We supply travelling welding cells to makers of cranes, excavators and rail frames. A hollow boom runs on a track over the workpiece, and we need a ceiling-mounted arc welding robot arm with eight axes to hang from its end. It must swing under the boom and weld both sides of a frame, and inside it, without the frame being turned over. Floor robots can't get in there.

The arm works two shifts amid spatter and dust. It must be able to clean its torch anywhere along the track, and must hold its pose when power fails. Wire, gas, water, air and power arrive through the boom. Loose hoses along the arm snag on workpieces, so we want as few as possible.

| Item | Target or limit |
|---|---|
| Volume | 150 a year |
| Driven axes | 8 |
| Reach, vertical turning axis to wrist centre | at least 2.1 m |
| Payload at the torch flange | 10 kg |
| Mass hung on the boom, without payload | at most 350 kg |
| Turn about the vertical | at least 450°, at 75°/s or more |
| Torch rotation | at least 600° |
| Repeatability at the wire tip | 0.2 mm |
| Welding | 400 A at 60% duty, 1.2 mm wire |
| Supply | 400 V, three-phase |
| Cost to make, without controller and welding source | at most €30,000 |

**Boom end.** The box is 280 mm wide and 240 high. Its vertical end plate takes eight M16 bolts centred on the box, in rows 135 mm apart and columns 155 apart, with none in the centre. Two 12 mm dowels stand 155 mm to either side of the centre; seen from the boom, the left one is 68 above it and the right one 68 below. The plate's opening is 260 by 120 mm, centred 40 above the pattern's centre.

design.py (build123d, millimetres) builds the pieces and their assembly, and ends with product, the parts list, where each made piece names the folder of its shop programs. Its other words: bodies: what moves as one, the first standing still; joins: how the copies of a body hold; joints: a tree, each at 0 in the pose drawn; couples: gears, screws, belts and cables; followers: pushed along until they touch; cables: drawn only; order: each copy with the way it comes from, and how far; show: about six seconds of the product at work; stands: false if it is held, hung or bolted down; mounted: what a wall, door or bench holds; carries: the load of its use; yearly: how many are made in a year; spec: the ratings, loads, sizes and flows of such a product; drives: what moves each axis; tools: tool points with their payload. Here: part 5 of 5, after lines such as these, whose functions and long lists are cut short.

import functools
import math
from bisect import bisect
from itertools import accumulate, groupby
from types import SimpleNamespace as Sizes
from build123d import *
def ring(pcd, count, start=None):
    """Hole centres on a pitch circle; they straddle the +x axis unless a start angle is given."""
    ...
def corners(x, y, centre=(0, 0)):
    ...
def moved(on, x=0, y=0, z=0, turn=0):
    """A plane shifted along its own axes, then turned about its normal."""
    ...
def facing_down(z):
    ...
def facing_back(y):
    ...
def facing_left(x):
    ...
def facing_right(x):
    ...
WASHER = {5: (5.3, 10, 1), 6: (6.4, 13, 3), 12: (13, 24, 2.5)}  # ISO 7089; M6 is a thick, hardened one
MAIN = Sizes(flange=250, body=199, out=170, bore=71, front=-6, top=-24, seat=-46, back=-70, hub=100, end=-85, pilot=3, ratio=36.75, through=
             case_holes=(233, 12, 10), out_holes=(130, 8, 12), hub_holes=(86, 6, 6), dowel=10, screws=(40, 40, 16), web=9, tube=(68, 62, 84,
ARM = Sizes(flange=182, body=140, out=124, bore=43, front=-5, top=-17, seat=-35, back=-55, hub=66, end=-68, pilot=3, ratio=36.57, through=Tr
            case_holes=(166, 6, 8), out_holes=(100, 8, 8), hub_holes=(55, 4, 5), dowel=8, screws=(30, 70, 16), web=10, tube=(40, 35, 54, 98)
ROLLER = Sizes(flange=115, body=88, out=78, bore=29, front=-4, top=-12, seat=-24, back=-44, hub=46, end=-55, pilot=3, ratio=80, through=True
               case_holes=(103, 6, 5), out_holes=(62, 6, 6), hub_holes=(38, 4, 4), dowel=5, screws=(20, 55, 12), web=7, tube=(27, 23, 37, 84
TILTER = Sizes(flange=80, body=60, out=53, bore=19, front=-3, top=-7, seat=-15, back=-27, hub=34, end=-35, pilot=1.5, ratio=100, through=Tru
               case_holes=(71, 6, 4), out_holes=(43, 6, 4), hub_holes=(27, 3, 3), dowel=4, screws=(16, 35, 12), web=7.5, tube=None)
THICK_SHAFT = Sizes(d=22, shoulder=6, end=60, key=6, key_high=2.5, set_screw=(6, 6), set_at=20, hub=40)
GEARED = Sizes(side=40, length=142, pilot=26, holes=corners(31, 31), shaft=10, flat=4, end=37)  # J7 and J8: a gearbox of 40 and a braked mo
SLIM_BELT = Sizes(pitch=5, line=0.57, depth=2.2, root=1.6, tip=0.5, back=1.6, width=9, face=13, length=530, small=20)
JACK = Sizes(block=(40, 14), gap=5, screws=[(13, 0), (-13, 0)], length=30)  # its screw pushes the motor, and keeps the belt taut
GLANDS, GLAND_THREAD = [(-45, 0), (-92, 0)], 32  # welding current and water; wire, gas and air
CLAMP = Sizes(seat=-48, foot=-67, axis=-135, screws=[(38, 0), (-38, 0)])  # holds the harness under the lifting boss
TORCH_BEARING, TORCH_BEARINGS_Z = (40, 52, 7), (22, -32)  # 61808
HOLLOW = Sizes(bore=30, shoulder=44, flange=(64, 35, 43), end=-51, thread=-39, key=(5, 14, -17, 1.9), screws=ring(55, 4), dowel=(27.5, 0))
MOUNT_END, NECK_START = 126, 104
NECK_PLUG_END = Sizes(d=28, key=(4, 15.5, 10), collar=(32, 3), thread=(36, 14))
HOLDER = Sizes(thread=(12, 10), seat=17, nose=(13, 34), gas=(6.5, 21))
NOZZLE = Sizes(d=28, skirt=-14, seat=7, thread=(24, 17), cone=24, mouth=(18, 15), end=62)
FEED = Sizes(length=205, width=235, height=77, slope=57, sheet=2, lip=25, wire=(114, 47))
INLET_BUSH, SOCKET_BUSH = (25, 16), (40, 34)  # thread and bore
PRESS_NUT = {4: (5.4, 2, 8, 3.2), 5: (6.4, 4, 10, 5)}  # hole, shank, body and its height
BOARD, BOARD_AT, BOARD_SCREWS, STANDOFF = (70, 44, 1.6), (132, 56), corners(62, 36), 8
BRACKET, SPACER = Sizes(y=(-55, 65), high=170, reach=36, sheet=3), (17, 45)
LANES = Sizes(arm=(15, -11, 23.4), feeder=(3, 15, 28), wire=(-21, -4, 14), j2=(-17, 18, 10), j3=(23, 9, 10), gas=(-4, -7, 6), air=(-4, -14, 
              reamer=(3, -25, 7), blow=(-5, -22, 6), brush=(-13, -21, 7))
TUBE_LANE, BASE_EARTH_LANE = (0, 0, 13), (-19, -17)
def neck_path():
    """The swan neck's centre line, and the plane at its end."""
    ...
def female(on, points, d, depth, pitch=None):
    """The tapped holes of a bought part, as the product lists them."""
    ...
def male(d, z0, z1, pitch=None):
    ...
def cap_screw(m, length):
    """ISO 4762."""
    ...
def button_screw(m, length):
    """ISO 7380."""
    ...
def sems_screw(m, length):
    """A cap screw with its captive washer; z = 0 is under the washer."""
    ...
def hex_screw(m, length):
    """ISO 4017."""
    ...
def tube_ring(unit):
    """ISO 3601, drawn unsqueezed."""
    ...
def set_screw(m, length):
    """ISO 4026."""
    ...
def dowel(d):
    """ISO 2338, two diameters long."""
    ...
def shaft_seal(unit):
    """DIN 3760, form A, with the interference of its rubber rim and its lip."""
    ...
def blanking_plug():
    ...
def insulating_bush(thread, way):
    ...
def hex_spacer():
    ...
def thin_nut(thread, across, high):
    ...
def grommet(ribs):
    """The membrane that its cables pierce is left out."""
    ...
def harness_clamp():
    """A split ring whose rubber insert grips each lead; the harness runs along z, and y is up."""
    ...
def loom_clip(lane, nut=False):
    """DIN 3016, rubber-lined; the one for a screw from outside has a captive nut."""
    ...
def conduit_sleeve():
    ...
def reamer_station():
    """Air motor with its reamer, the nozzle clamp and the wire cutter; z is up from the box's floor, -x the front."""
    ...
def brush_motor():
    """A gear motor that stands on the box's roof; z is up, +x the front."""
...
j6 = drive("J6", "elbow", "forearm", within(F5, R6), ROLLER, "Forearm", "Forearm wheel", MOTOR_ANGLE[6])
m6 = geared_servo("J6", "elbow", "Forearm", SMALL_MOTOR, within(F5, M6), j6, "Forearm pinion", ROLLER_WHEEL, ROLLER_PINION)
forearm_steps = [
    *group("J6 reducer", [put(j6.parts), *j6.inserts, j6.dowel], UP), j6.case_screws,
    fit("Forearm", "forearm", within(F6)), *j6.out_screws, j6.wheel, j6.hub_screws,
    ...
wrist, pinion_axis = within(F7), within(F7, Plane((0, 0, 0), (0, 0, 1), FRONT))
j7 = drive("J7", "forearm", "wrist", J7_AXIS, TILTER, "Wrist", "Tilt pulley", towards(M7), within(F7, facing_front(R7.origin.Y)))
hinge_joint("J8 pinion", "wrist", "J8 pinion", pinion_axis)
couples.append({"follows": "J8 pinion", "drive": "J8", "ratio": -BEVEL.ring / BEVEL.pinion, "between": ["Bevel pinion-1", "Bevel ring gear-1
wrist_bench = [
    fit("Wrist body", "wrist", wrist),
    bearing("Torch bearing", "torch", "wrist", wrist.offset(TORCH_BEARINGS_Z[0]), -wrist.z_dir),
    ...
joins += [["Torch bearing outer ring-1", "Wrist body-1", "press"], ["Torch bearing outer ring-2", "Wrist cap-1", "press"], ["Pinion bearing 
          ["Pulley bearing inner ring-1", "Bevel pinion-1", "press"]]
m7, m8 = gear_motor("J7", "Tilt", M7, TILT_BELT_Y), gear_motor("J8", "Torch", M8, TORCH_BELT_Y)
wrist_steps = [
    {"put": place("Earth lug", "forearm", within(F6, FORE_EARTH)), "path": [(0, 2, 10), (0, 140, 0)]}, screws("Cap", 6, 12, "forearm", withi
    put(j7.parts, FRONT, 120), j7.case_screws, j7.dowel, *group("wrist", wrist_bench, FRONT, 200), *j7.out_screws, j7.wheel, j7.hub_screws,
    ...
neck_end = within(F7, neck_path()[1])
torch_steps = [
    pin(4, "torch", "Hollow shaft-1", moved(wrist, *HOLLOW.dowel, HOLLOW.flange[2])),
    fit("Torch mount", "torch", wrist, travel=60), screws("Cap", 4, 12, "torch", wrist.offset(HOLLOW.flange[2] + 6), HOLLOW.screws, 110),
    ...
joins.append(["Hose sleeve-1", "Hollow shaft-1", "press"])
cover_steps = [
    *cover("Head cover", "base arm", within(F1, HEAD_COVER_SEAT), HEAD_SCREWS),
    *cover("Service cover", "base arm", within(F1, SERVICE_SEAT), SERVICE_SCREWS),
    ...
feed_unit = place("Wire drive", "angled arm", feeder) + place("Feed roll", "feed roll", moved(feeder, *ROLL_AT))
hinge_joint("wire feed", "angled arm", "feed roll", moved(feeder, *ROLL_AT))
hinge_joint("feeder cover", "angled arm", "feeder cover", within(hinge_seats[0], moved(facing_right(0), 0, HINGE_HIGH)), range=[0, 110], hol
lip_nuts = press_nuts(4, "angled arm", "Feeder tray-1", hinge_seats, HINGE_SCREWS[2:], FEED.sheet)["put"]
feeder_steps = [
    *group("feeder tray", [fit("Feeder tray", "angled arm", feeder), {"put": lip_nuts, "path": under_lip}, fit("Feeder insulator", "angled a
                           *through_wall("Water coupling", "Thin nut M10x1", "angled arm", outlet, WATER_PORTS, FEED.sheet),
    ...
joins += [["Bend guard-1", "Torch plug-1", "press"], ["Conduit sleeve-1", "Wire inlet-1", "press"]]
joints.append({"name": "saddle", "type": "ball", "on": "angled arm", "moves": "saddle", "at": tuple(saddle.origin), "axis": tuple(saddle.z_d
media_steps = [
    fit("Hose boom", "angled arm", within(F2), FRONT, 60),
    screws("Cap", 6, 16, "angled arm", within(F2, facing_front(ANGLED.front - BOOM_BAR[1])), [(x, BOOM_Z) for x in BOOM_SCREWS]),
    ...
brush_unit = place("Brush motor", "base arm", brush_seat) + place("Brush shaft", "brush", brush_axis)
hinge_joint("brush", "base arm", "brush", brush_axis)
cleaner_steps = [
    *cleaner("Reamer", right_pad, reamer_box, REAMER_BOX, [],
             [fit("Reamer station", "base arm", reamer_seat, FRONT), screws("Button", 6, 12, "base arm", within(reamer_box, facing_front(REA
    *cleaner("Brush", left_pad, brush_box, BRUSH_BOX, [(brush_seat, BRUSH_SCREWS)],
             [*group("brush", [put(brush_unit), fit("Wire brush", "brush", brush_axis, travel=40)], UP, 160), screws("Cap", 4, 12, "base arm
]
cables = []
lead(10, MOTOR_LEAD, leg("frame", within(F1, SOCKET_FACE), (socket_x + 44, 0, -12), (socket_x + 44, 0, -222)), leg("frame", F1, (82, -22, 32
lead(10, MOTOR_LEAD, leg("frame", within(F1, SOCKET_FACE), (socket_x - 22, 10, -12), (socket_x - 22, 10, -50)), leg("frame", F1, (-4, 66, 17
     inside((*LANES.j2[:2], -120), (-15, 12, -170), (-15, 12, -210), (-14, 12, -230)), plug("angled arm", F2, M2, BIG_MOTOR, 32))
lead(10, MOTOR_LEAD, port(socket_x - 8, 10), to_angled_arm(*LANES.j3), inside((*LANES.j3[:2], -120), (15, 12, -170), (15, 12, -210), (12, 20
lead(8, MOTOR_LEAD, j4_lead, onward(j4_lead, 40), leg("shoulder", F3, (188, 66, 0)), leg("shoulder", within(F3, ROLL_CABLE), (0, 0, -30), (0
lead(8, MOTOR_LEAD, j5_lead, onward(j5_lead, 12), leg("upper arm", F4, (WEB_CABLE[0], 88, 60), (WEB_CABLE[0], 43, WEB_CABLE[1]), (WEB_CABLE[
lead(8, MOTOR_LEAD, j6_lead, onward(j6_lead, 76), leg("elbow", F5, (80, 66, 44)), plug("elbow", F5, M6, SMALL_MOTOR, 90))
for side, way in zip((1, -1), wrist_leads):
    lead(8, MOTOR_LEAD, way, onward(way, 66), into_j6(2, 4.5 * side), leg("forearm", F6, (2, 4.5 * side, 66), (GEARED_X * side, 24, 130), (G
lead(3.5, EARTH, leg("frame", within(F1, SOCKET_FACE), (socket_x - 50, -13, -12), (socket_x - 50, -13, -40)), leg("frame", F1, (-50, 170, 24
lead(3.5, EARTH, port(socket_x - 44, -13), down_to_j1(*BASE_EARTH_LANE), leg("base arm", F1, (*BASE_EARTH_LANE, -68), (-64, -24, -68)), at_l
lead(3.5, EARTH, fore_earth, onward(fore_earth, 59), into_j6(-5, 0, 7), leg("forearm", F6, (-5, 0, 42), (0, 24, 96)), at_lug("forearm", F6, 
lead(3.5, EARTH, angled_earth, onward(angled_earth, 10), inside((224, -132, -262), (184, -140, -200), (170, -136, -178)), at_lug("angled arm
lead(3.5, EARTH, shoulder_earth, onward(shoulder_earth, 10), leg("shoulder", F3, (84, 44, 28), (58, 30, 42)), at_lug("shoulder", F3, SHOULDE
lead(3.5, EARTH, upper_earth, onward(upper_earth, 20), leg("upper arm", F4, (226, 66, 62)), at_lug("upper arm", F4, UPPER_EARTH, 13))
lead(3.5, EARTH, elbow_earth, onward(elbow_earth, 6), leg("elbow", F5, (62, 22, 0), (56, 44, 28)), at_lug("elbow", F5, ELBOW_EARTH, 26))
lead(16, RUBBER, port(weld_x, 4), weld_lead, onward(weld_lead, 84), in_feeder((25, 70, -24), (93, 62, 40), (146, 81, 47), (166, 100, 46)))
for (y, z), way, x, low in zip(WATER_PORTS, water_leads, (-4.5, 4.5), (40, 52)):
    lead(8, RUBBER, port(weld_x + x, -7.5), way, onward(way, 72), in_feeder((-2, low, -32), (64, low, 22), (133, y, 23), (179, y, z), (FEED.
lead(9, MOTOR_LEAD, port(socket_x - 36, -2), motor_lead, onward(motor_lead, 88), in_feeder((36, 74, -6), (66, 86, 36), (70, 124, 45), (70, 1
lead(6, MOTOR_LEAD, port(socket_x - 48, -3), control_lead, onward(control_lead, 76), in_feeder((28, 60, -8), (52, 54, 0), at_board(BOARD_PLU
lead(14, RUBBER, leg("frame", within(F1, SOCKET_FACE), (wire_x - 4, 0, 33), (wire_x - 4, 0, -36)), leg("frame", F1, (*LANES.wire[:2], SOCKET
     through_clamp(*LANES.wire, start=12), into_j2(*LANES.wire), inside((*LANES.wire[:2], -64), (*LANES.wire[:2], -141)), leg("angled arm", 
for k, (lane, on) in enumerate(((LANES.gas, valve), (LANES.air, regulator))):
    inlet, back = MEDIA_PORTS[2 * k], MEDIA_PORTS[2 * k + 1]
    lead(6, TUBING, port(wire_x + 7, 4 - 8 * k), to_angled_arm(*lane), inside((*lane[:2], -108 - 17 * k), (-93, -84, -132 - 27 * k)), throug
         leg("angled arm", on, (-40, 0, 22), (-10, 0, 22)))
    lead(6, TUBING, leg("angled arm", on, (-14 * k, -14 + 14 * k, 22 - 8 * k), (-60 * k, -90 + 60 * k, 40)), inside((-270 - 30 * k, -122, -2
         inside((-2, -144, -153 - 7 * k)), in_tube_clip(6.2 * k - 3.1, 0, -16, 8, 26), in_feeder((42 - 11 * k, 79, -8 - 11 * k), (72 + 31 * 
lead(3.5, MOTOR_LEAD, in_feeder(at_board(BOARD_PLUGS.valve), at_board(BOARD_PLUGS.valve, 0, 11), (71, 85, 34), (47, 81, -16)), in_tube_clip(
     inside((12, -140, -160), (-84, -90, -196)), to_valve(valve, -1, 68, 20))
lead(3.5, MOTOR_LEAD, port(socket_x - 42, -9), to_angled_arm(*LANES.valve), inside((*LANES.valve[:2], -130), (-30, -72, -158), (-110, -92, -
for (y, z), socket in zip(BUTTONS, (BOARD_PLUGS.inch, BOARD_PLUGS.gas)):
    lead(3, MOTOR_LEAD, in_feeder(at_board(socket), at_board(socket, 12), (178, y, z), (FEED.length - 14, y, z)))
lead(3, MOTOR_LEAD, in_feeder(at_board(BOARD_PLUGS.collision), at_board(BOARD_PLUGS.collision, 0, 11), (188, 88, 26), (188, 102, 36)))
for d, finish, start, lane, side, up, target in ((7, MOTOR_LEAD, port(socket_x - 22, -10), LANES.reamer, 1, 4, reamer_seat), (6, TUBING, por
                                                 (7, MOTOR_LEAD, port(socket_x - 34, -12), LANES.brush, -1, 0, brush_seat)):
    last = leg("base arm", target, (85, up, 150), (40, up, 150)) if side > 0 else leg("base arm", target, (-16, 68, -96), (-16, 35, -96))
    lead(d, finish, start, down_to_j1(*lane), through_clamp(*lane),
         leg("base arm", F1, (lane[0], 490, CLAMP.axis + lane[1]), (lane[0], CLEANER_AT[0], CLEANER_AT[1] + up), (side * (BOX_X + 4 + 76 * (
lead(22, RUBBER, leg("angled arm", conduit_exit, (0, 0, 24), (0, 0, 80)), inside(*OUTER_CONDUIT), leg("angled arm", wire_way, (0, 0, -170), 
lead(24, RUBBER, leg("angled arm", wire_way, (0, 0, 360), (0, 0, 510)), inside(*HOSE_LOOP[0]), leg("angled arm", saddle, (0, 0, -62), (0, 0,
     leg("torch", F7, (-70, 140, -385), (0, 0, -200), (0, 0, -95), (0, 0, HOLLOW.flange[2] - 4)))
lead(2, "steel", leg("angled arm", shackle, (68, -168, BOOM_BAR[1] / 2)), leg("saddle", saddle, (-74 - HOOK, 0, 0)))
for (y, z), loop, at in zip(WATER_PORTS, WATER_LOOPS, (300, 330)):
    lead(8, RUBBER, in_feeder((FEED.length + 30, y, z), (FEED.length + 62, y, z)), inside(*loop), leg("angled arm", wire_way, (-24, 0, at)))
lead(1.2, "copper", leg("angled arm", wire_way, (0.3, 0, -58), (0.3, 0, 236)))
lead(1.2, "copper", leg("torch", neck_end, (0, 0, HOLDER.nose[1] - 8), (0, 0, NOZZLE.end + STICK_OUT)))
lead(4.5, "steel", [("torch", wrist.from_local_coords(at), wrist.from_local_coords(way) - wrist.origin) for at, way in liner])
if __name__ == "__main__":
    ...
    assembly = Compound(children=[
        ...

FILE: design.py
        *[at * piece for piece in [brush_motor()] for at in places["Brush motor"]],  # Brush motor
        *[at * piece for piece in [brush_shaft()] for at in places["Brush shaft"]],  # Brush shaft
        *[at * piece for piece in [reamer_station()] for at in places["Reamer station"]],  # Reamer station
        *[at * piece for piece in [grommet(0)] for at in places["Grommet"]],  # Grommet
        *[at * piece for piece in [wire_brush()] for at in places["Wire brush"]],  # Wire brush
        *[at * piece for piece in [hex_spacer()] for at in places["Cleaner spacer"]],  # Cleaner spacer
        *[at * piece for piece in [shaft_seal(ROLLER)] for at in places["Forearm shaft seal"]],  # Forearm shaft seal
        *[at * piece for piece in [harness_clamp()] for at in places["Harness clamp"]],  # Harness clamp
        *[at * piece for piece in [loom_clip(LANES.arm)] for at in places["Arm loom clip"]],  # Arm loom clip
        *[at * piece for piece in [loom_clip(LANES.arm, nut=True)] for at in places["Nut clip"]],  # Nut clip
        *[at * piece for piece in [loom_clip(LANES.feeder)] for at in places["Feeder loom clip"]],  # Feeder loom clip
        *[at * piece for piece in [loom_clip(TUBE_LANE)] for at in places["Tube clip"]],  # Tube clip
        *[at * piece for piece in [blanking_plug()] for at in places["Blanking plug"]],  # Blanking plug
        *[at * piece for piece in [insulating_bush(*INLET_BUSH)] for at in places["Inlet bush"]],  # Inlet bush
        *[at * piece for piece in [insulating_bush(*SOCKET_BUSH)] for at in places["Socket bush"]],  # Socket bush
        *[at * piece for piece in [thin_nut(INLET_BUSH[0], 32, 6)] for at in places["Bush nut M25"]],  # Bush nut M25
        *[at * piece for piece in [thin_nut(SOCKET_BUSH[0], 46, 6)] for at in places["Bush nut M40"]],  # Bush nut M40
        *[at * piece for piece in [conduit_sleeve()] for at in places["Conduit sleeve"]],  # Conduit sleeve
        *[at * piece for piece in [sems_screw(12, 40)] for at in places["Sems screw M12x40"]],  # Sems screw M12x40
        *[at * piece for piece in [hex_screw(6, JACK.length)] for at in places["Hex screw M6x30"]],  # Hex screw M6x30
        *[at * piece for piece in [thin_nut(6, 10, 5.2)] for at in places["Nut M6"]],  # Nut M6
        *[at * piece for piece in [button_screw(3, 8)] for at in places["Button screw M3x8"]],  # Button screw M3x8
        *[at * piece for piece in [button_screw(4, 8)] for at in places["Button screw M4x8"]],  # Button screw M4x8
        *[at * piece for piece in [button_screw(4, 10)] for at in places["Button screw M4x10"]],  # Button screw M4x10
        *[at * piece for piece in [button_screw(5, 16)] for at in places["Button screw M5x16"]],  # Button screw M5x16
        *[at * piece for piece in [button_screw(6, 10)] for at in places["Button screw M6x10"]],  # Button screw M6x10
        *[at * piece for piece in [button_screw(6, 12)] for at in places["Button screw M6x12"]],  # Button screw M6x12
        *[at * piece for piece in [cap_screw(3, 6)] for at in places["Cap screw M3x6"]],  # Cap screw M3x6
        *[at * piece for piece in [cap_screw(3, 10)] for at in places["Cap screw M3x10"]],  # Cap screw M3x10
        *[at * piece for piece in [cap_screw(3, 12)] for at in places["Cap screw M3x12"]],  # Cap screw M3x12
        *[at * piece for piece in [cap_screw(4, 8)] for at in places["Cap screw M4x8"]],  # Cap screw M4x8
        *[at * piece for piece in [cap_screw(4, 10)] for at in places["Cap screw M4x10"]],  # Cap screw M4x10
        *[at * piece for piece in [cap_screw(4, 12)] for at in places["Cap screw M4x12"]],  # Cap screw M4x12
        *[at * piece for piece in [cap_screw(4, 16)] for at in places["Cap screw M4x16"]],  # Cap screw M4x16
        *[at * piece for piece in [cap_screw(4, 35)] for at in places["Cap screw M4x35"]],  # Cap screw M4x35
        *[at * piece for piece in [cap_screw(5, 10)] for at in places["Cap screw M5x10"]],  # Cap screw M5x10
        *[at * piece for piece in [cap_screw(5, 12)] for at in places["Cap screw M5x12"]],  # Cap screw M5x12
        *[at * piece for piece in [cap_screw(5, 16)] for at in places["Cap screw M5x16"]],  # Cap screw M5x16
        *[at * piece for piece in [cap_screw(5, 20)] for at in places["Cap screw M5x20"]],  # Cap screw M5x20
        *[at * piece for piece in [cap_screw(5, 25)] for at in places["Cap screw M5x25"]],  # Cap screw M5x25
        *[at * piece for piece in [cap_screw(6, 12)] for at in places["Cap screw M6x12"]],  # Cap screw M6x12
        *[at * piece for piece in [cap_screw(6, 16)] for at in places["Cap screw M6x16"]],  # Cap screw M6x16
        *[at * piece for piece in [cap_screw(6, 20)] for at in places["Cap screw M6x20"]],  # Cap screw M6x20
        *[at * piece for piece in [cap_screw(6, 25)] for at in places["Cap screw M6x25"]],  # Cap screw M6x25
        *[at * piece for piece in [cap_screw(6, 30)] for at in places["Cap screw M6x30"]],  # Cap screw M6x30
        *[at * piece for piece in [cap_screw(6, 50)] for at in places["Cap screw M6x50"]],  # Cap screw M6x50
        *[at * piece for piece in [cap_screw(6, 55)] for at in places["Cap screw M6x55"]],  # Cap screw M6x55
        *[at * piece for piece in [cap_screw(8, 16)] for at in places["Cap screw M8x16"]],  # Cap screw M8x16
        *[at * piece for piece in [cap_screw(8, 25)] for at in places["Cap screw M8x25"]],  # Cap screw M8x25
        *[at * piece for piece in [cap_screw(8, 30)] for at in places["Cap screw M8x30"]],  # Cap screw M8x30
        *[at * piece for piece in [cap_screw(8, 70)] for at in places["Cap screw M8x70"]],  # Cap screw M8x70
        *[at * piece for piece in [cap_screw(10, 12)] for at in places["Cap screw M10x12"]],  # Cap screw M10x12
        *[at * piece for piece in [cap_screw(10, 16)] for at in places["Cap screw M10x16"]],  # Cap screw M10x16
        *[at * piece for piece in [cap_screw(10, 30)] for at in places["Cap screw M10x30"]],  # Cap screw M10x30
        *[at * piece for piece in [cap_screw(10, 40)] for at in places["Cap screw M10x40"]],  # Cap screw M10x40
        *[at * piece for piece in [cap_screw(10, 50)] for at in places["Cap screw M10x50"]],  # Cap screw M10x50
        *[at * piece for piece in [cap_screw(10, 80)] for at in places["Cap screw M10x80"]],  # Cap screw M10x80
        *[at * piece for piece in [cap_screw(12, 16)] for at in places["Cap screw M12x16"]],  # Cap screw M12x16
        *[at * piece for piece in [dowel(4)] for at in places["Dowel 4x8"]],  # Dowel 4x8
        *[at * piece for piece in [dowel(5)] for at in places["Dowel 5x10"]],  # Dowel 5x10
        *[at * piece for piece in [dowel(8)] for at in places["Dowel 8x16"]],  # Dowel 8x16
        *[at * piece for piece in [dowel(10)] for at in places["Dowel 10x20"]],  # Dowel 10x20
        *[at * piece for piece in [tube_ring(ROLLER)] for at in places["O-ring 33x1.5"]],  # O-ring 33x1.5
        *[at * piece for piece in [tube_ring(ARM)] for at in places["O-ring 50x1.5"]],  # O-ring 50x1.5
        *[at * piece for piece in [tube_ring(MAIN)] for at in places["O-ring 80x1.5"]],  # O-ring 80x1.5
        *[at * piece for piece in [set_screw(4, 4)] for at in places["Set screw M4x4"]],  # Set screw M4x4
        *[at * piece for piece in [set_screw(4, 8)] for at in places["Set screw M4x8"]],  # Set screw M4x8
        *[at * piece for piece in [set_screw(6, 6)] for at in places["Set screw M6x6"]],  # Set screw M6x6
        *[at * piece for piece in [thin_nut(10, 16, 5)] for at in places["Thin nut M10x1"]],  # Thin nut M10x1
        *[at * piece for piece in [thin_nut(12, 18, 6)] for at in places["Thin nut M12x1"]],  # Thin nut M12x1
    ])

WHITE, RED, BLACK = "#e4e2dc paint", "#c4202c paint", "#1b1b1d paint"
CAST = "aluminium A356"  # solution-treated, quenched and aged to T6 before machining
PLATE, SHEET, STEEL = "aluminium 6061-T6", "aluminium 5052-H32", "mild steel S235"


def made(material, finish, *names, **more):
    return {name: {"folder": name.lower().replace(" ", "_"), "material": material, "finish": finish, **more} for name in names}


def bought(name, material, finish, grams, *threads):
    return {"bought": name, "material": material, "finish": finish, "grams": grams, **({"threads": sum(threads, [])} if threads else {})}


def reducer(size, name, unit, grams):
    (out_pcd, outs, out_m), (hub_pcd, hubs, hub_m) = unit.out_holes, unit.hub_holes
    taps = [] if unit.through else [female(Plane.XY, ring(out_pcd, outs), out_m, 2 * out_m)]
    return {f"{size} reducer case": bought(name, "steel", "blackened steel", round(0.4 * grams)),
            f"{size} reducer output": bought(name, "steel", "steel", round(0.5 * grams), *taps),
            f"{size} reducer input": bought(name, "steel", "steel", round(0.1 * grams), female(facing_down(unit.end), ring(hub_pcd, hubs), hub_m, 3 * hub_m))}


def servo_motor(size, rating, grams):
    name = f"AC servo motor {rating}, 400 V, with 24 V brake, thermal protector and multi-turn absolute encoder"
    return {f"{size} motor": bought(name, "aluminium", BLACK, round(0.75 * grams)), f"{size} rotor": bought(name, "steel", "steel", round(0.25 * grams))}


def angle_motor(size, ratio):
    name = f"AC servo gear motor 100 W 0.32 Nm, 230 V, frame 40, right-angle {ratio}:1, with 24 V brake, thermal protector and absolute encoder"
    return {f"{size} motor": bought(name, "aluminium", BLACK, 860, female(Plane.XY, GEARED.holes, 3, 8)), f"{size} shaft": bought(name, "steel", "steel", 38)}


def rings(piece, name, grams=None):
    return {f"{piece} {side} ring": bought(name, "steel", "steel", grams) if grams else {"bought": name} for side in ("inner", "outer")}


def set_screw_hole(radius, inner, z, m):
    return female(moved(facing_right(radius), 0, z), [(0, 0)], m, radius - inner)


STANDARDS = {"Cap screw": "ISO4762", "Button screw": "ISO7380", "Set screw": "ISO4026", "Dowel": "ISO2338", "Hex screw": "ISO4017", "Nut M": "ISO4032", "Thin nut": "ISO4035", "Washer": "ISO7089"}
TORCH_NECK = "water-cooled robot torch neck 400 A at 60%, with insulated jacket, cooled nozzle seat, keyed plug and union nut"
WIRE_DRIVE = "wire drive with two geared rolls, insulated 42 V 100 W worm gear motor and encoder"
tip_end = neck_path()[1]

# J1 to J8 along a straight fillet weld of 600 mm, with the torch held at 30 degrees
SEAM = [(-11, -24, -32, 8, -138, 40, -123, -80), (3.5, -23, -37, 20, -144.5, 29, -140, -109), (15, -21, -40, 28, -149.5, 20, -147, -120),
        (25, -18, -41.5, 35, -152.5, 12, -153, -129), (35.5, -14, -42, 41, -154, 4, -159, -137)]
pose = lambda angles: {f"J{k}": angle for k, angle in enumerate(angles, 1)}

product = {
    "name": "Suspended eight-axis arc welding robot",
    "yearly": 150,
    "pieces": {
        **made(CAST, WHITE, "Top housing", "Base arm", "Angled arm", "Upper arm", "Elbow housing"),
        **made(CAST, RED, "Shoulder housing", "Elbow cap", "Forearm"),
        **made("case-hardening steel 16MnCr5", "steel", "Main wheel", "Main pinion", "Roll wheel", "Roll pinion", "Forearm wheel", "Forearm pinion"),
        **made(PLATE, "aluminium", "Shoulder pulley", "Elbow pulley", "Tilt pulley", "Main axis flange", "Roll motor plate", "Wrist cap", "Stop collar"),
        **made("steel C45", "steel", "Main guide tube", "Arm guide tube", "Forearm guide tube", "Gear spacer", "Nut spacer", "Striker", "Jack block"),
        **made("structural steel S355", "zinc steel", "Base stop ring", "Main stop ring"),
        **made("alloy steel 42CrMo4", "blackened steel", "Hollow shaft", threads=male(TORCH_BEARING[0], HOLLOW.thread, HOLLOW.end, 1.5)),
        **made(PLATE, RED, "Wrist body", "Bearing cap", "Media block"),
        **made(SHEET, RED, "Head cover", "Shoulder cover", "Elbow cover", "Forearm cover"),
        **made(SHEET, WHITE, "Service cover", "Hatch cover", "Hand cover", "Side plate", "Reamer tray", "Reamer hood", "Brush tray", "Brush hood"),
        **made(SHEET, "aluminium", "Wrist motor plate", "Belt guard"),
        **made(STEEL, WHITE, "Socket plate", "Media plate", "Cleaner bracket"),
        **made("wear steel 450 HB", WHITE, "Hose boom"),
        **made("steel DC01", BLACK, "Feeder tray"),
        **made("steel DC01", RED, "Feeder cover"),
        **made("acetal (POM)", "black plastic", "Feeder insulator"),
        **made("FR4", "green", "Feeder board"),
        **{name: {"bought": f"{norm} {name.split()[-1]}", "finish": "zinc steel"} for name in places for kind, norm in STANDARDS.items() if name.startswith(kind) and name != "Washer M6"},
        "Washer M6": bought("thick hardened washer 6.4 x 13 x 3", "steel", "blackened steel", 2),
        "Sems screw M12x40": bought("cap screw M12 x 40, class 10.9, with captive washer", "steel", "zinc steel", 56, male(12, 0, WASHER[12][2] - 40)),
        **{name: {"bought": f"ORING {name.split()[-1]}", "material": "rubber FKM", "finish": "brown rubber"} for name in places if name.startswith("O-ring")},
        **reducer("Main", "sealed hollow cycloidal reducer size 120, 36.75:1, 1176 Nm, with angular contact main bearings for 3920 Nm", MAIN, 19500),
        **reducer("Arm", "sealed hollow cycloidal reducer size 27, 36.57:1, 265 Nm, with angular contact main bearings for 980 Nm", ARM, 8500),
        **reducer("Forearm", "hollow strain wave reducer size 25, 80:1, 82 Nm, with crossed roller bearing", ROLLER, 2100),
        **reducer("Wrist", "hollow strain wave reducer size 17, 100:1, 31 Nm, with crossed roller bearing", TILTER, 700),
        **servo_motor("Base", "2.5 kW 11.9 Nm", 12500), **servo_motor("Main", "2 kW 9.5 Nm", 9000), **servo_motor("Roll", "1 kW 4.8 Nm", 5500),
        **servo_motor("Elbow", "1 kW 3.2 Nm", 4500), **servo_motor("Forearm", "400 W 1.3 Nm", 1600), **angle_motor("Tilt", 1), **angle_motor("Torch", 20),
        **rings("Torch bearing", "ball bearing 61808-2RS, 40 x 52 x 7", 17), **rings("Pinion bearing", "BEARING 6001"), **rings("Pulley bearing", "BEARING 608"),
        "Main shaft seal": bought("shaft seal DIN 3760 A 68 x 85 x 8", "rubber FKM", "brown rubber", 30),
        "Arm shaft seal": bought("shaft seal DIN 3760 A 40 x 52 x 7", "rubber FKM", "brown rubber", 12),
        "Forearm shaft seal": bought("shaft seal DIN 3760 A 27 x 37 x 7", "rubber FKM", "brown rubber", 7),
        "Motor pulley": bought("timing pulley 22-8M-20, bore 22 with keyway", "steel", "steel", 450, set_screw_hole(THICK_SHAFT.hub / 2, THICK_SHAFT.d / 2 + THICK_SHAFT.key_high, THICK_SHAFT.set_at, 6)),
        "Small wrist pulley": bought("timing pulley 20-5M-09, bore 10 with flat", "aluminium", "aluminium", 22, set_screw_hole(13, GEARED.flat, SLIM_BELT.face / 2, 4)),
        "Large wrist pulley": bought("timing pulley 30-5M-09, bore 10 with flat", "aluminium", "aluminium", 55, set_screw_hole(21, GEARED.flat, SLIM_BELT.face / 2, 4)),
        "Shoulder belt": bought("high-power timing belt HTD 976-8M-20", "rubber", "black rubber", 112),
        "Elbow belt": bought("high-power timing belt HTD 976-8M-20", "rubber", "black rubber", 112),
        "Wrist belt": bought("polyurethane timing belt HTD 530-5M-09 with steel cords", "TPU", "black rubber", 20),
        "Bevel pinion": bought("bevel pinion shaft, module 1.25, 18 teeth, hardened and lapped", "steel", "steel", 65),
        "Bevel ring gear": bought("bevel gear, module 1.25, 48 teeth, bore 40, hardened and lapped", "steel", "steel", 130),
        "Shaft key": bought("parallel key DIN 6885-3 A 5 x 3 x 14", "steel", "steel", 1),
        "Locknut": bought("locknut KM 8 with locking insert, M40 x 1.5", "steel", "steel", 80, female(Plane.XY, [(0, 0)], TORCH_BEARING[0], 9, 1.5)),
        "Torch mount": bought("insulated water-cooled torch mount with keyed, sealed neck socket and collision switch 24 V", "aluminium", BLACK, 420,
                              male(NECK_PLUG_END.thread[0], MOUNT_END - NECK_PLUG_END.thread[1], MOUNT_END, 1.5)),
        "Swan neck": bought(TORCH_NECK, "copper", BLACK, 520, female(tip_end.offset(NOZZLE.thread[1]), [(0, 0)], HOLDER.thread[0], HOLDER.thread[1] + 2, 1),
                            [{**thread, "male": True} for thread in female(tip_end.offset(NOZZLE.thread[1]), [(0, 0)], NOZZLE.thread[0], NOZZLE.thread[1] - NOZZLE.seat, 1)]),
        "Neck nut": bought(TORCH_NECK, "PA6-GF30", "black plastic", 15, female(facing_down(MOUNT_END - NECK_PLUG_END.thread[1] + 3), [(0, 0)], *NECK_PLUG_END.thread, 1.5)),
        "Tip holder": bought("contact tip holder M12 x 1 to M6, with gas outlets", "brass", "brass", 20, male(HOLDER.thread[0], HOLDER.seat, HOLDER.seat - HOLDER.thread[1], 1),
                             female(Plane.XY.offset(HOLDER.nose[1]), [(0, 0)], 6, 10)),
        "Gas nozzle": bought("conical gas nozzle M24 x 1, 15 mm mouth, for a water-cooled seat", "copper", "copper", 75, female(facing_down(NOZZLE.seat), [(0, 0)], NOZZLE.thread[0], 12, 1)),
        "Contact tip": bought("contact tip M6 for 1.2 mm wire", "copper", "copper", 10, male(6, 0, -8)),
        "Hose sleeve": bought("grommet with bend sleeve for a 24 mm hose", "rubber", "black rubber", 35),
        "Screw plug": bought("screw plug M12 with captive sealing ring", "steel", "zinc steel", 14, male(12, 0, -12)),
        "Drain plug": bought("drain plug M12 with captive sealing ring", "brass", "brass", 15, male(12, 0, -12)),
        "Harness socket": bought("keyed modular panel socket size 24B: four clip-in modules of 8 poles 400 V 16 A, two of 25 signal poles, and earth", "aluminium", "grey paint", 420),
        "Gland": bought("cable gland M32 x 1.5 with multi-hole insert", "brass", "nickel", 90, male(GLAND_THREAD, 0, -12, 1.5)),
        "Gland nut": bought("gland locknut M32 x 1.5", "brass", "nickel", 15, female(Plane.XY.offset(5), [(0, 0)], GLAND_THREAD, 5, 1.5)),
        "Harness clamp": bought("split harness clamp 76 with multi-hole rubber insert", "PA6", "black plastic", 140, female(facing_back(CLAMP.foot - CLAMP.axis), CLAMP.screws, 6, 14)),
        "Arm loom clip": bought("rubber-lined clip DIN 3016, 23 x 15", "steel", "zinc steel", 12),
        "Feeder loom clip": bought("rubber-lined clip DIN 3016, 28 x 15", "steel", "zinc steel", 14),
        "Tube clip": bought("rubber-lined clip DIN 3016, 13 x 15", "steel", "zinc steel", 8),
        "Nut clip": bought("rubber-lined clip 23 x 15 with captive nut M5", "steel", "zinc steel", 14, female(Plane.XY.offset(6), [(0, 0)], 5, 6)),
        "Blanking plug": bought("blanking plug for a 15 mm hole", "rubber NBR", "#e4e2dc rubber", 2),
        "Cleaner spacer": bought(f"hexagon spacer M8 x {SPACER[1]}, male and female", "aluminium", "aluminium", 30, male(8, 0, -16), female(Plane.XY.offset(SPACER[1]), [(0, 0)], 8, 16)),
        **{f"{name} bush": bought(f"insulating bush M{m} x 1.5, bore {way}", "PA6-GF30", "black plastic", 10, male(m, 0, -12, 1.5)) for name, (m, way) in (("Inlet", INLET_BUSH), ("Socket", SOCKET_BUSH))},
        **{f"Bush nut M{m}": bought(f"polyamide locknut M{m} x 1.5", "PA6-GF30", "black plastic", 4, female(Plane.XY.offset(6), [(0, 0)], m, 6, 1.5)) for m, _ in (INLET_BUSH, SOCKET_BUSH)},
        "Conduit sleeve": bought("bend sleeve for 22 mm conduit", "rubber", "black rubber", 22),
        "Wire drive": bought(WIRE_DRIVE, "aluminium", "grey paint", 2600,
                             female(moved(facing_left(40), FEED.wire[0], -FEED.wire[1]), [(0, 0)], 12, 12, 1), female(moved(facing_right(176), *FEED.wire), [(0, 0)], 16, 16, 1.5)),
        "Feed roll": bought(WIRE_DRIVE, "steel", "steel", 150),
        "Wire inlet": bought("quick coupling for wire conduit, M12 x 1", "brass", "nickel", 150, male(12, 0, -10, 1)),
        "Torch socket": bought("central torch socket 500 A with insulated outer sleeve", "brass", "nickel", 420, male(16, 0, -14, 1.5), female(Plane.XY.offset(76), [(0, 0)], 24, 16, 1.5)),
        "Torch nut": bought("central torch adaptor 500 A", "brass", BLACK, 150, male(24, 0, -14, 1.5), female(Plane.XY.offset(24), [(0, 0)], 24, 16, 1.5)),
        "Torch plug": bought("central torch plug 500 A in an insulated shell", "aluminium", "aluminium", 220, male(24, 0, -14, 1.5)),
        "Bend guard": bought("ribbed bend guard for a 24 mm hose", "rubber", "black rubber", 80),
        **{f"{leaf} hinge leaf": bought("torque hinge 46 x 42, 2 Nm", "zinc", BLACK, 40) for leaf in ("Fixed", "Moving")},
        "Water coupling": bought("bulkhead quick coupling for water, M10 x 1", "brass", "nickel", 30, male(10, 0, -12, 1)),
        **{f"Press nut M{m}": bought(f"self-clinching nut M{m}", "steel", "zinc steel", 1 if m == 4 else 3, female(Plane.XY.offset(high), [(0, 0)], m, high + shank - 0.1)) for m, (_, shank, _, high) in PRESS_NUT.items()},
        "Grommet": bought("membrane grommet for a 22 mm hole in 3 mm sheet", "rubber NBR", "black rubber", 2),
        "Ribbed grommet": bought("ribbed membrane grommet for a 22 mm hole in a thick wall", "rubber NBR", "black rubber", 2),
        "Edge guard": bought("oblong open grommet for a 74 x 54 hole", "rubber NBR", "black rubber", 7),
        "Earth lug": bought("serrated earth ring lug M6 for 4 mm2", "copper", "nickel", 3),
        "Push button": bought("push button 24 V, M12 x 1", "PA6", "black plastic", 8, male(12, 0, -14, 1)),
        "Standoff": {"bought": f"STANDOFF M3x{FEED.sheet + STANDOFF}", "finish": "zinc steel"},
        "Conduit clamp": bought("flanged clamp for 22 mm conduit", "PA6", "black plastic", 55),
        "Balancer": bought("spring balancer 1 to 2 kg with 2 m of rope and shackle", "steel", "zinc steel", 900, female(Plane.XY, [(0, 0)], 6, 7)),
        "Hose saddle": bought("hose clamp with bail and snap hook for a 24 mm hose", "aluminium", "aluminium", 90),
        "Push-in fitting": bought("push-in fitting M10 for 6 mm tube", "brass", "nickel", 18, male(10, 0, -7)),
        "Gas valve": bought("solenoid valve for shielding gas 24 V 6 W", "brass", "#8f8f8a paint", 260),
        "Air regulator": bought("air filter regulator with gauge and 24 V 3 W solenoid shut-off valve, 10 bar", "aluminium", "aluminium", 360),
        "Reamer station": bought("pneumatic torch reamer with nozzle clamp and wire cutter, 24 V valves", "aluminium", BLACK, 3800, female(facing_down(0), corners(100, 90), 6, 12)),
        "Brush motor": bought("brush gear motor 24 V 120 W with thermal protector", "aluminium", BLACK, 4200),
        "Brush shaft": bought("brush gear motor 24 V 120 W with thermal protector", "steel", "steel", 80, male(10, 34, 55)),
        "Wire brush": bought("wire wheel brush 68 x 18, M10", "steel", "blackened steel", 120, female(Plane.XY.offset(49), [(0, 0)], 10, 15)),
    },
    "bodies": bodies,
    "joins": joins,
    "joints": joints,
    "couples": couples,
    "followers": followers,
    # Rated torque is the motor's through its gearing at 80%, or the reducer's where that is less; the belt's teeth limit J8.
    # The controller limits acceleration with reach, so that the J1 bearing sees 3,920 Nm at most; in an emergency stop it may see twice that.
    "drives": [
        {"joint": "J1", "by": m1.parts, "rated": 1120, "peak": 2940, "speed": 90, "brake": True},
        {"joint": "J2", "by": m2.parts, "rated": 890, "peak": 2450, "speed": 120, "brake": True},
        {"joint": "J3", "by": m3.parts, "rated": 910, "peak": 2450, "speed": 120, "brake": True},
        {"joint": "J4", "by": m4.parts, "rated": 265, "peak": 660, "speed": 170, "brake": True},
        {"joint": "J5", "by": m5.parts, "rated": 220, "peak": 660, "speed": 200, "brake": True},
        {"joint": "J6", "by": m6.parts, "rated": 82, "peak": 178, "speed": 200, "brake": True},
        {"joint": "J7", "by": m7.parts, "rated": 31, "peak": 70, "speed": 240, "brake": True},
        {"joint": "J8", "by": m8.parts, "rated": 16, "peak": 25, "speed": 420, "brake": True, "with": "J7"},
        {"joint": "wire feed", "by": feed_unit, "rated": 4, "peak": 8, "speed": 1200},
        {"joint": "brush", "by": brush_unit, "rated": 1.5, "peak": 3, "speed": 3600},
    ],
    "tools": [{"on": "Hollow shaft-1", "at": tuple(wrist.offset(HOLLOW.flange[2]).origin), "payload_kg": 10}],

    # Supply, all from the cabinet, which holds a fuse or breaker for each rail:
    #   Servo drives, 400 V and 16 A peak a phase for J1 to J6, 230 V and 3 A for J7 and J8. Each motor has its own hybrid lead from the harness socket, with power, earth,
    #   brake and encoder cores: 1.5 mm2 for J1 to J3 (5.5 A rated), 0.75 for the rest (2.5 A and less). Every casting has a bare stud for the 2.5 mm2 earth wire.
    #   24 V 6 A from the brake contactor: eight brakes. The cabinet's two-channel stop circuit takes the torque off all drives and drops the brakes.
    #   5 V 0.2 A from each servo drive: its absolute encoder.
    #   24 V 1 A: the feeder board, with the gas valve, the inching and gas buttons, and the torch's collision switch (through the hose package, into the stop circuit).
    #   42 V, 2.5 A rated and 5 A peak, from the welding source's wire speed control: the feed motor, by its own hybrid lead with 1 mm2 cores.
    #   5 V 0.1 A from the same control: the feed motor's encoder, whose two channels return by that lead.
    #   24 V 6 A from the cabinet's outputs: the brush motor, the reamer's valves and the blow-out air valve, each by its own lead.
    #   Welding source, 400 A at 34 V and 60% duty: by the 70 mm2 cable to the insulated wire drive, the hose package, the neck's inner tube and the contact tip.
    #   Cooling water, 1 l/min: by the two couplings, the hose package and the mount's socket to the neck's sealed jacket, and back.
    "cables": cables,
    # Screws go in with medium thread locker, and reducer, motor and cover flanges with liquid gasket. Spur stages are greased through their screw plugs.
    "order": [*base_steps, *angled_steps, *upper_steps, *forearm_steps, *wrist_steps, *torch_steps, *cover_steps, *feeder_steps, *media_steps, *cleaner_steps],
    "show": [
        {"move": pose(SEAM[0]), "seconds": 2},
        *({"move": {**pose(angles), "wire feed": 600 * k}, "seconds": 0.6, "steady": True} for k, angles in enumerate(SEAM[1:], 1)),
        {"move": {**pose([0] * 8), "brush": 1440}, "seconds": 2},
    ],
    "spec": {"grams": 270000, "volts": 400,
             "flows": [{"of": "shielding gas", "bar": 0.5, "in": tuple(wrist.from_local_coords((3.4, 0, NECK_START + 4))), "out": tuple(neck_end.from_local_coords((5.5, 0, NOZZLE.end - 2))), "bore": 2}]},
    "carries": [{"on": ["Hollow shaft-1"], "newtons": 100}],
    "stands": False,
    "mounted": ["Top housing-1"],
}
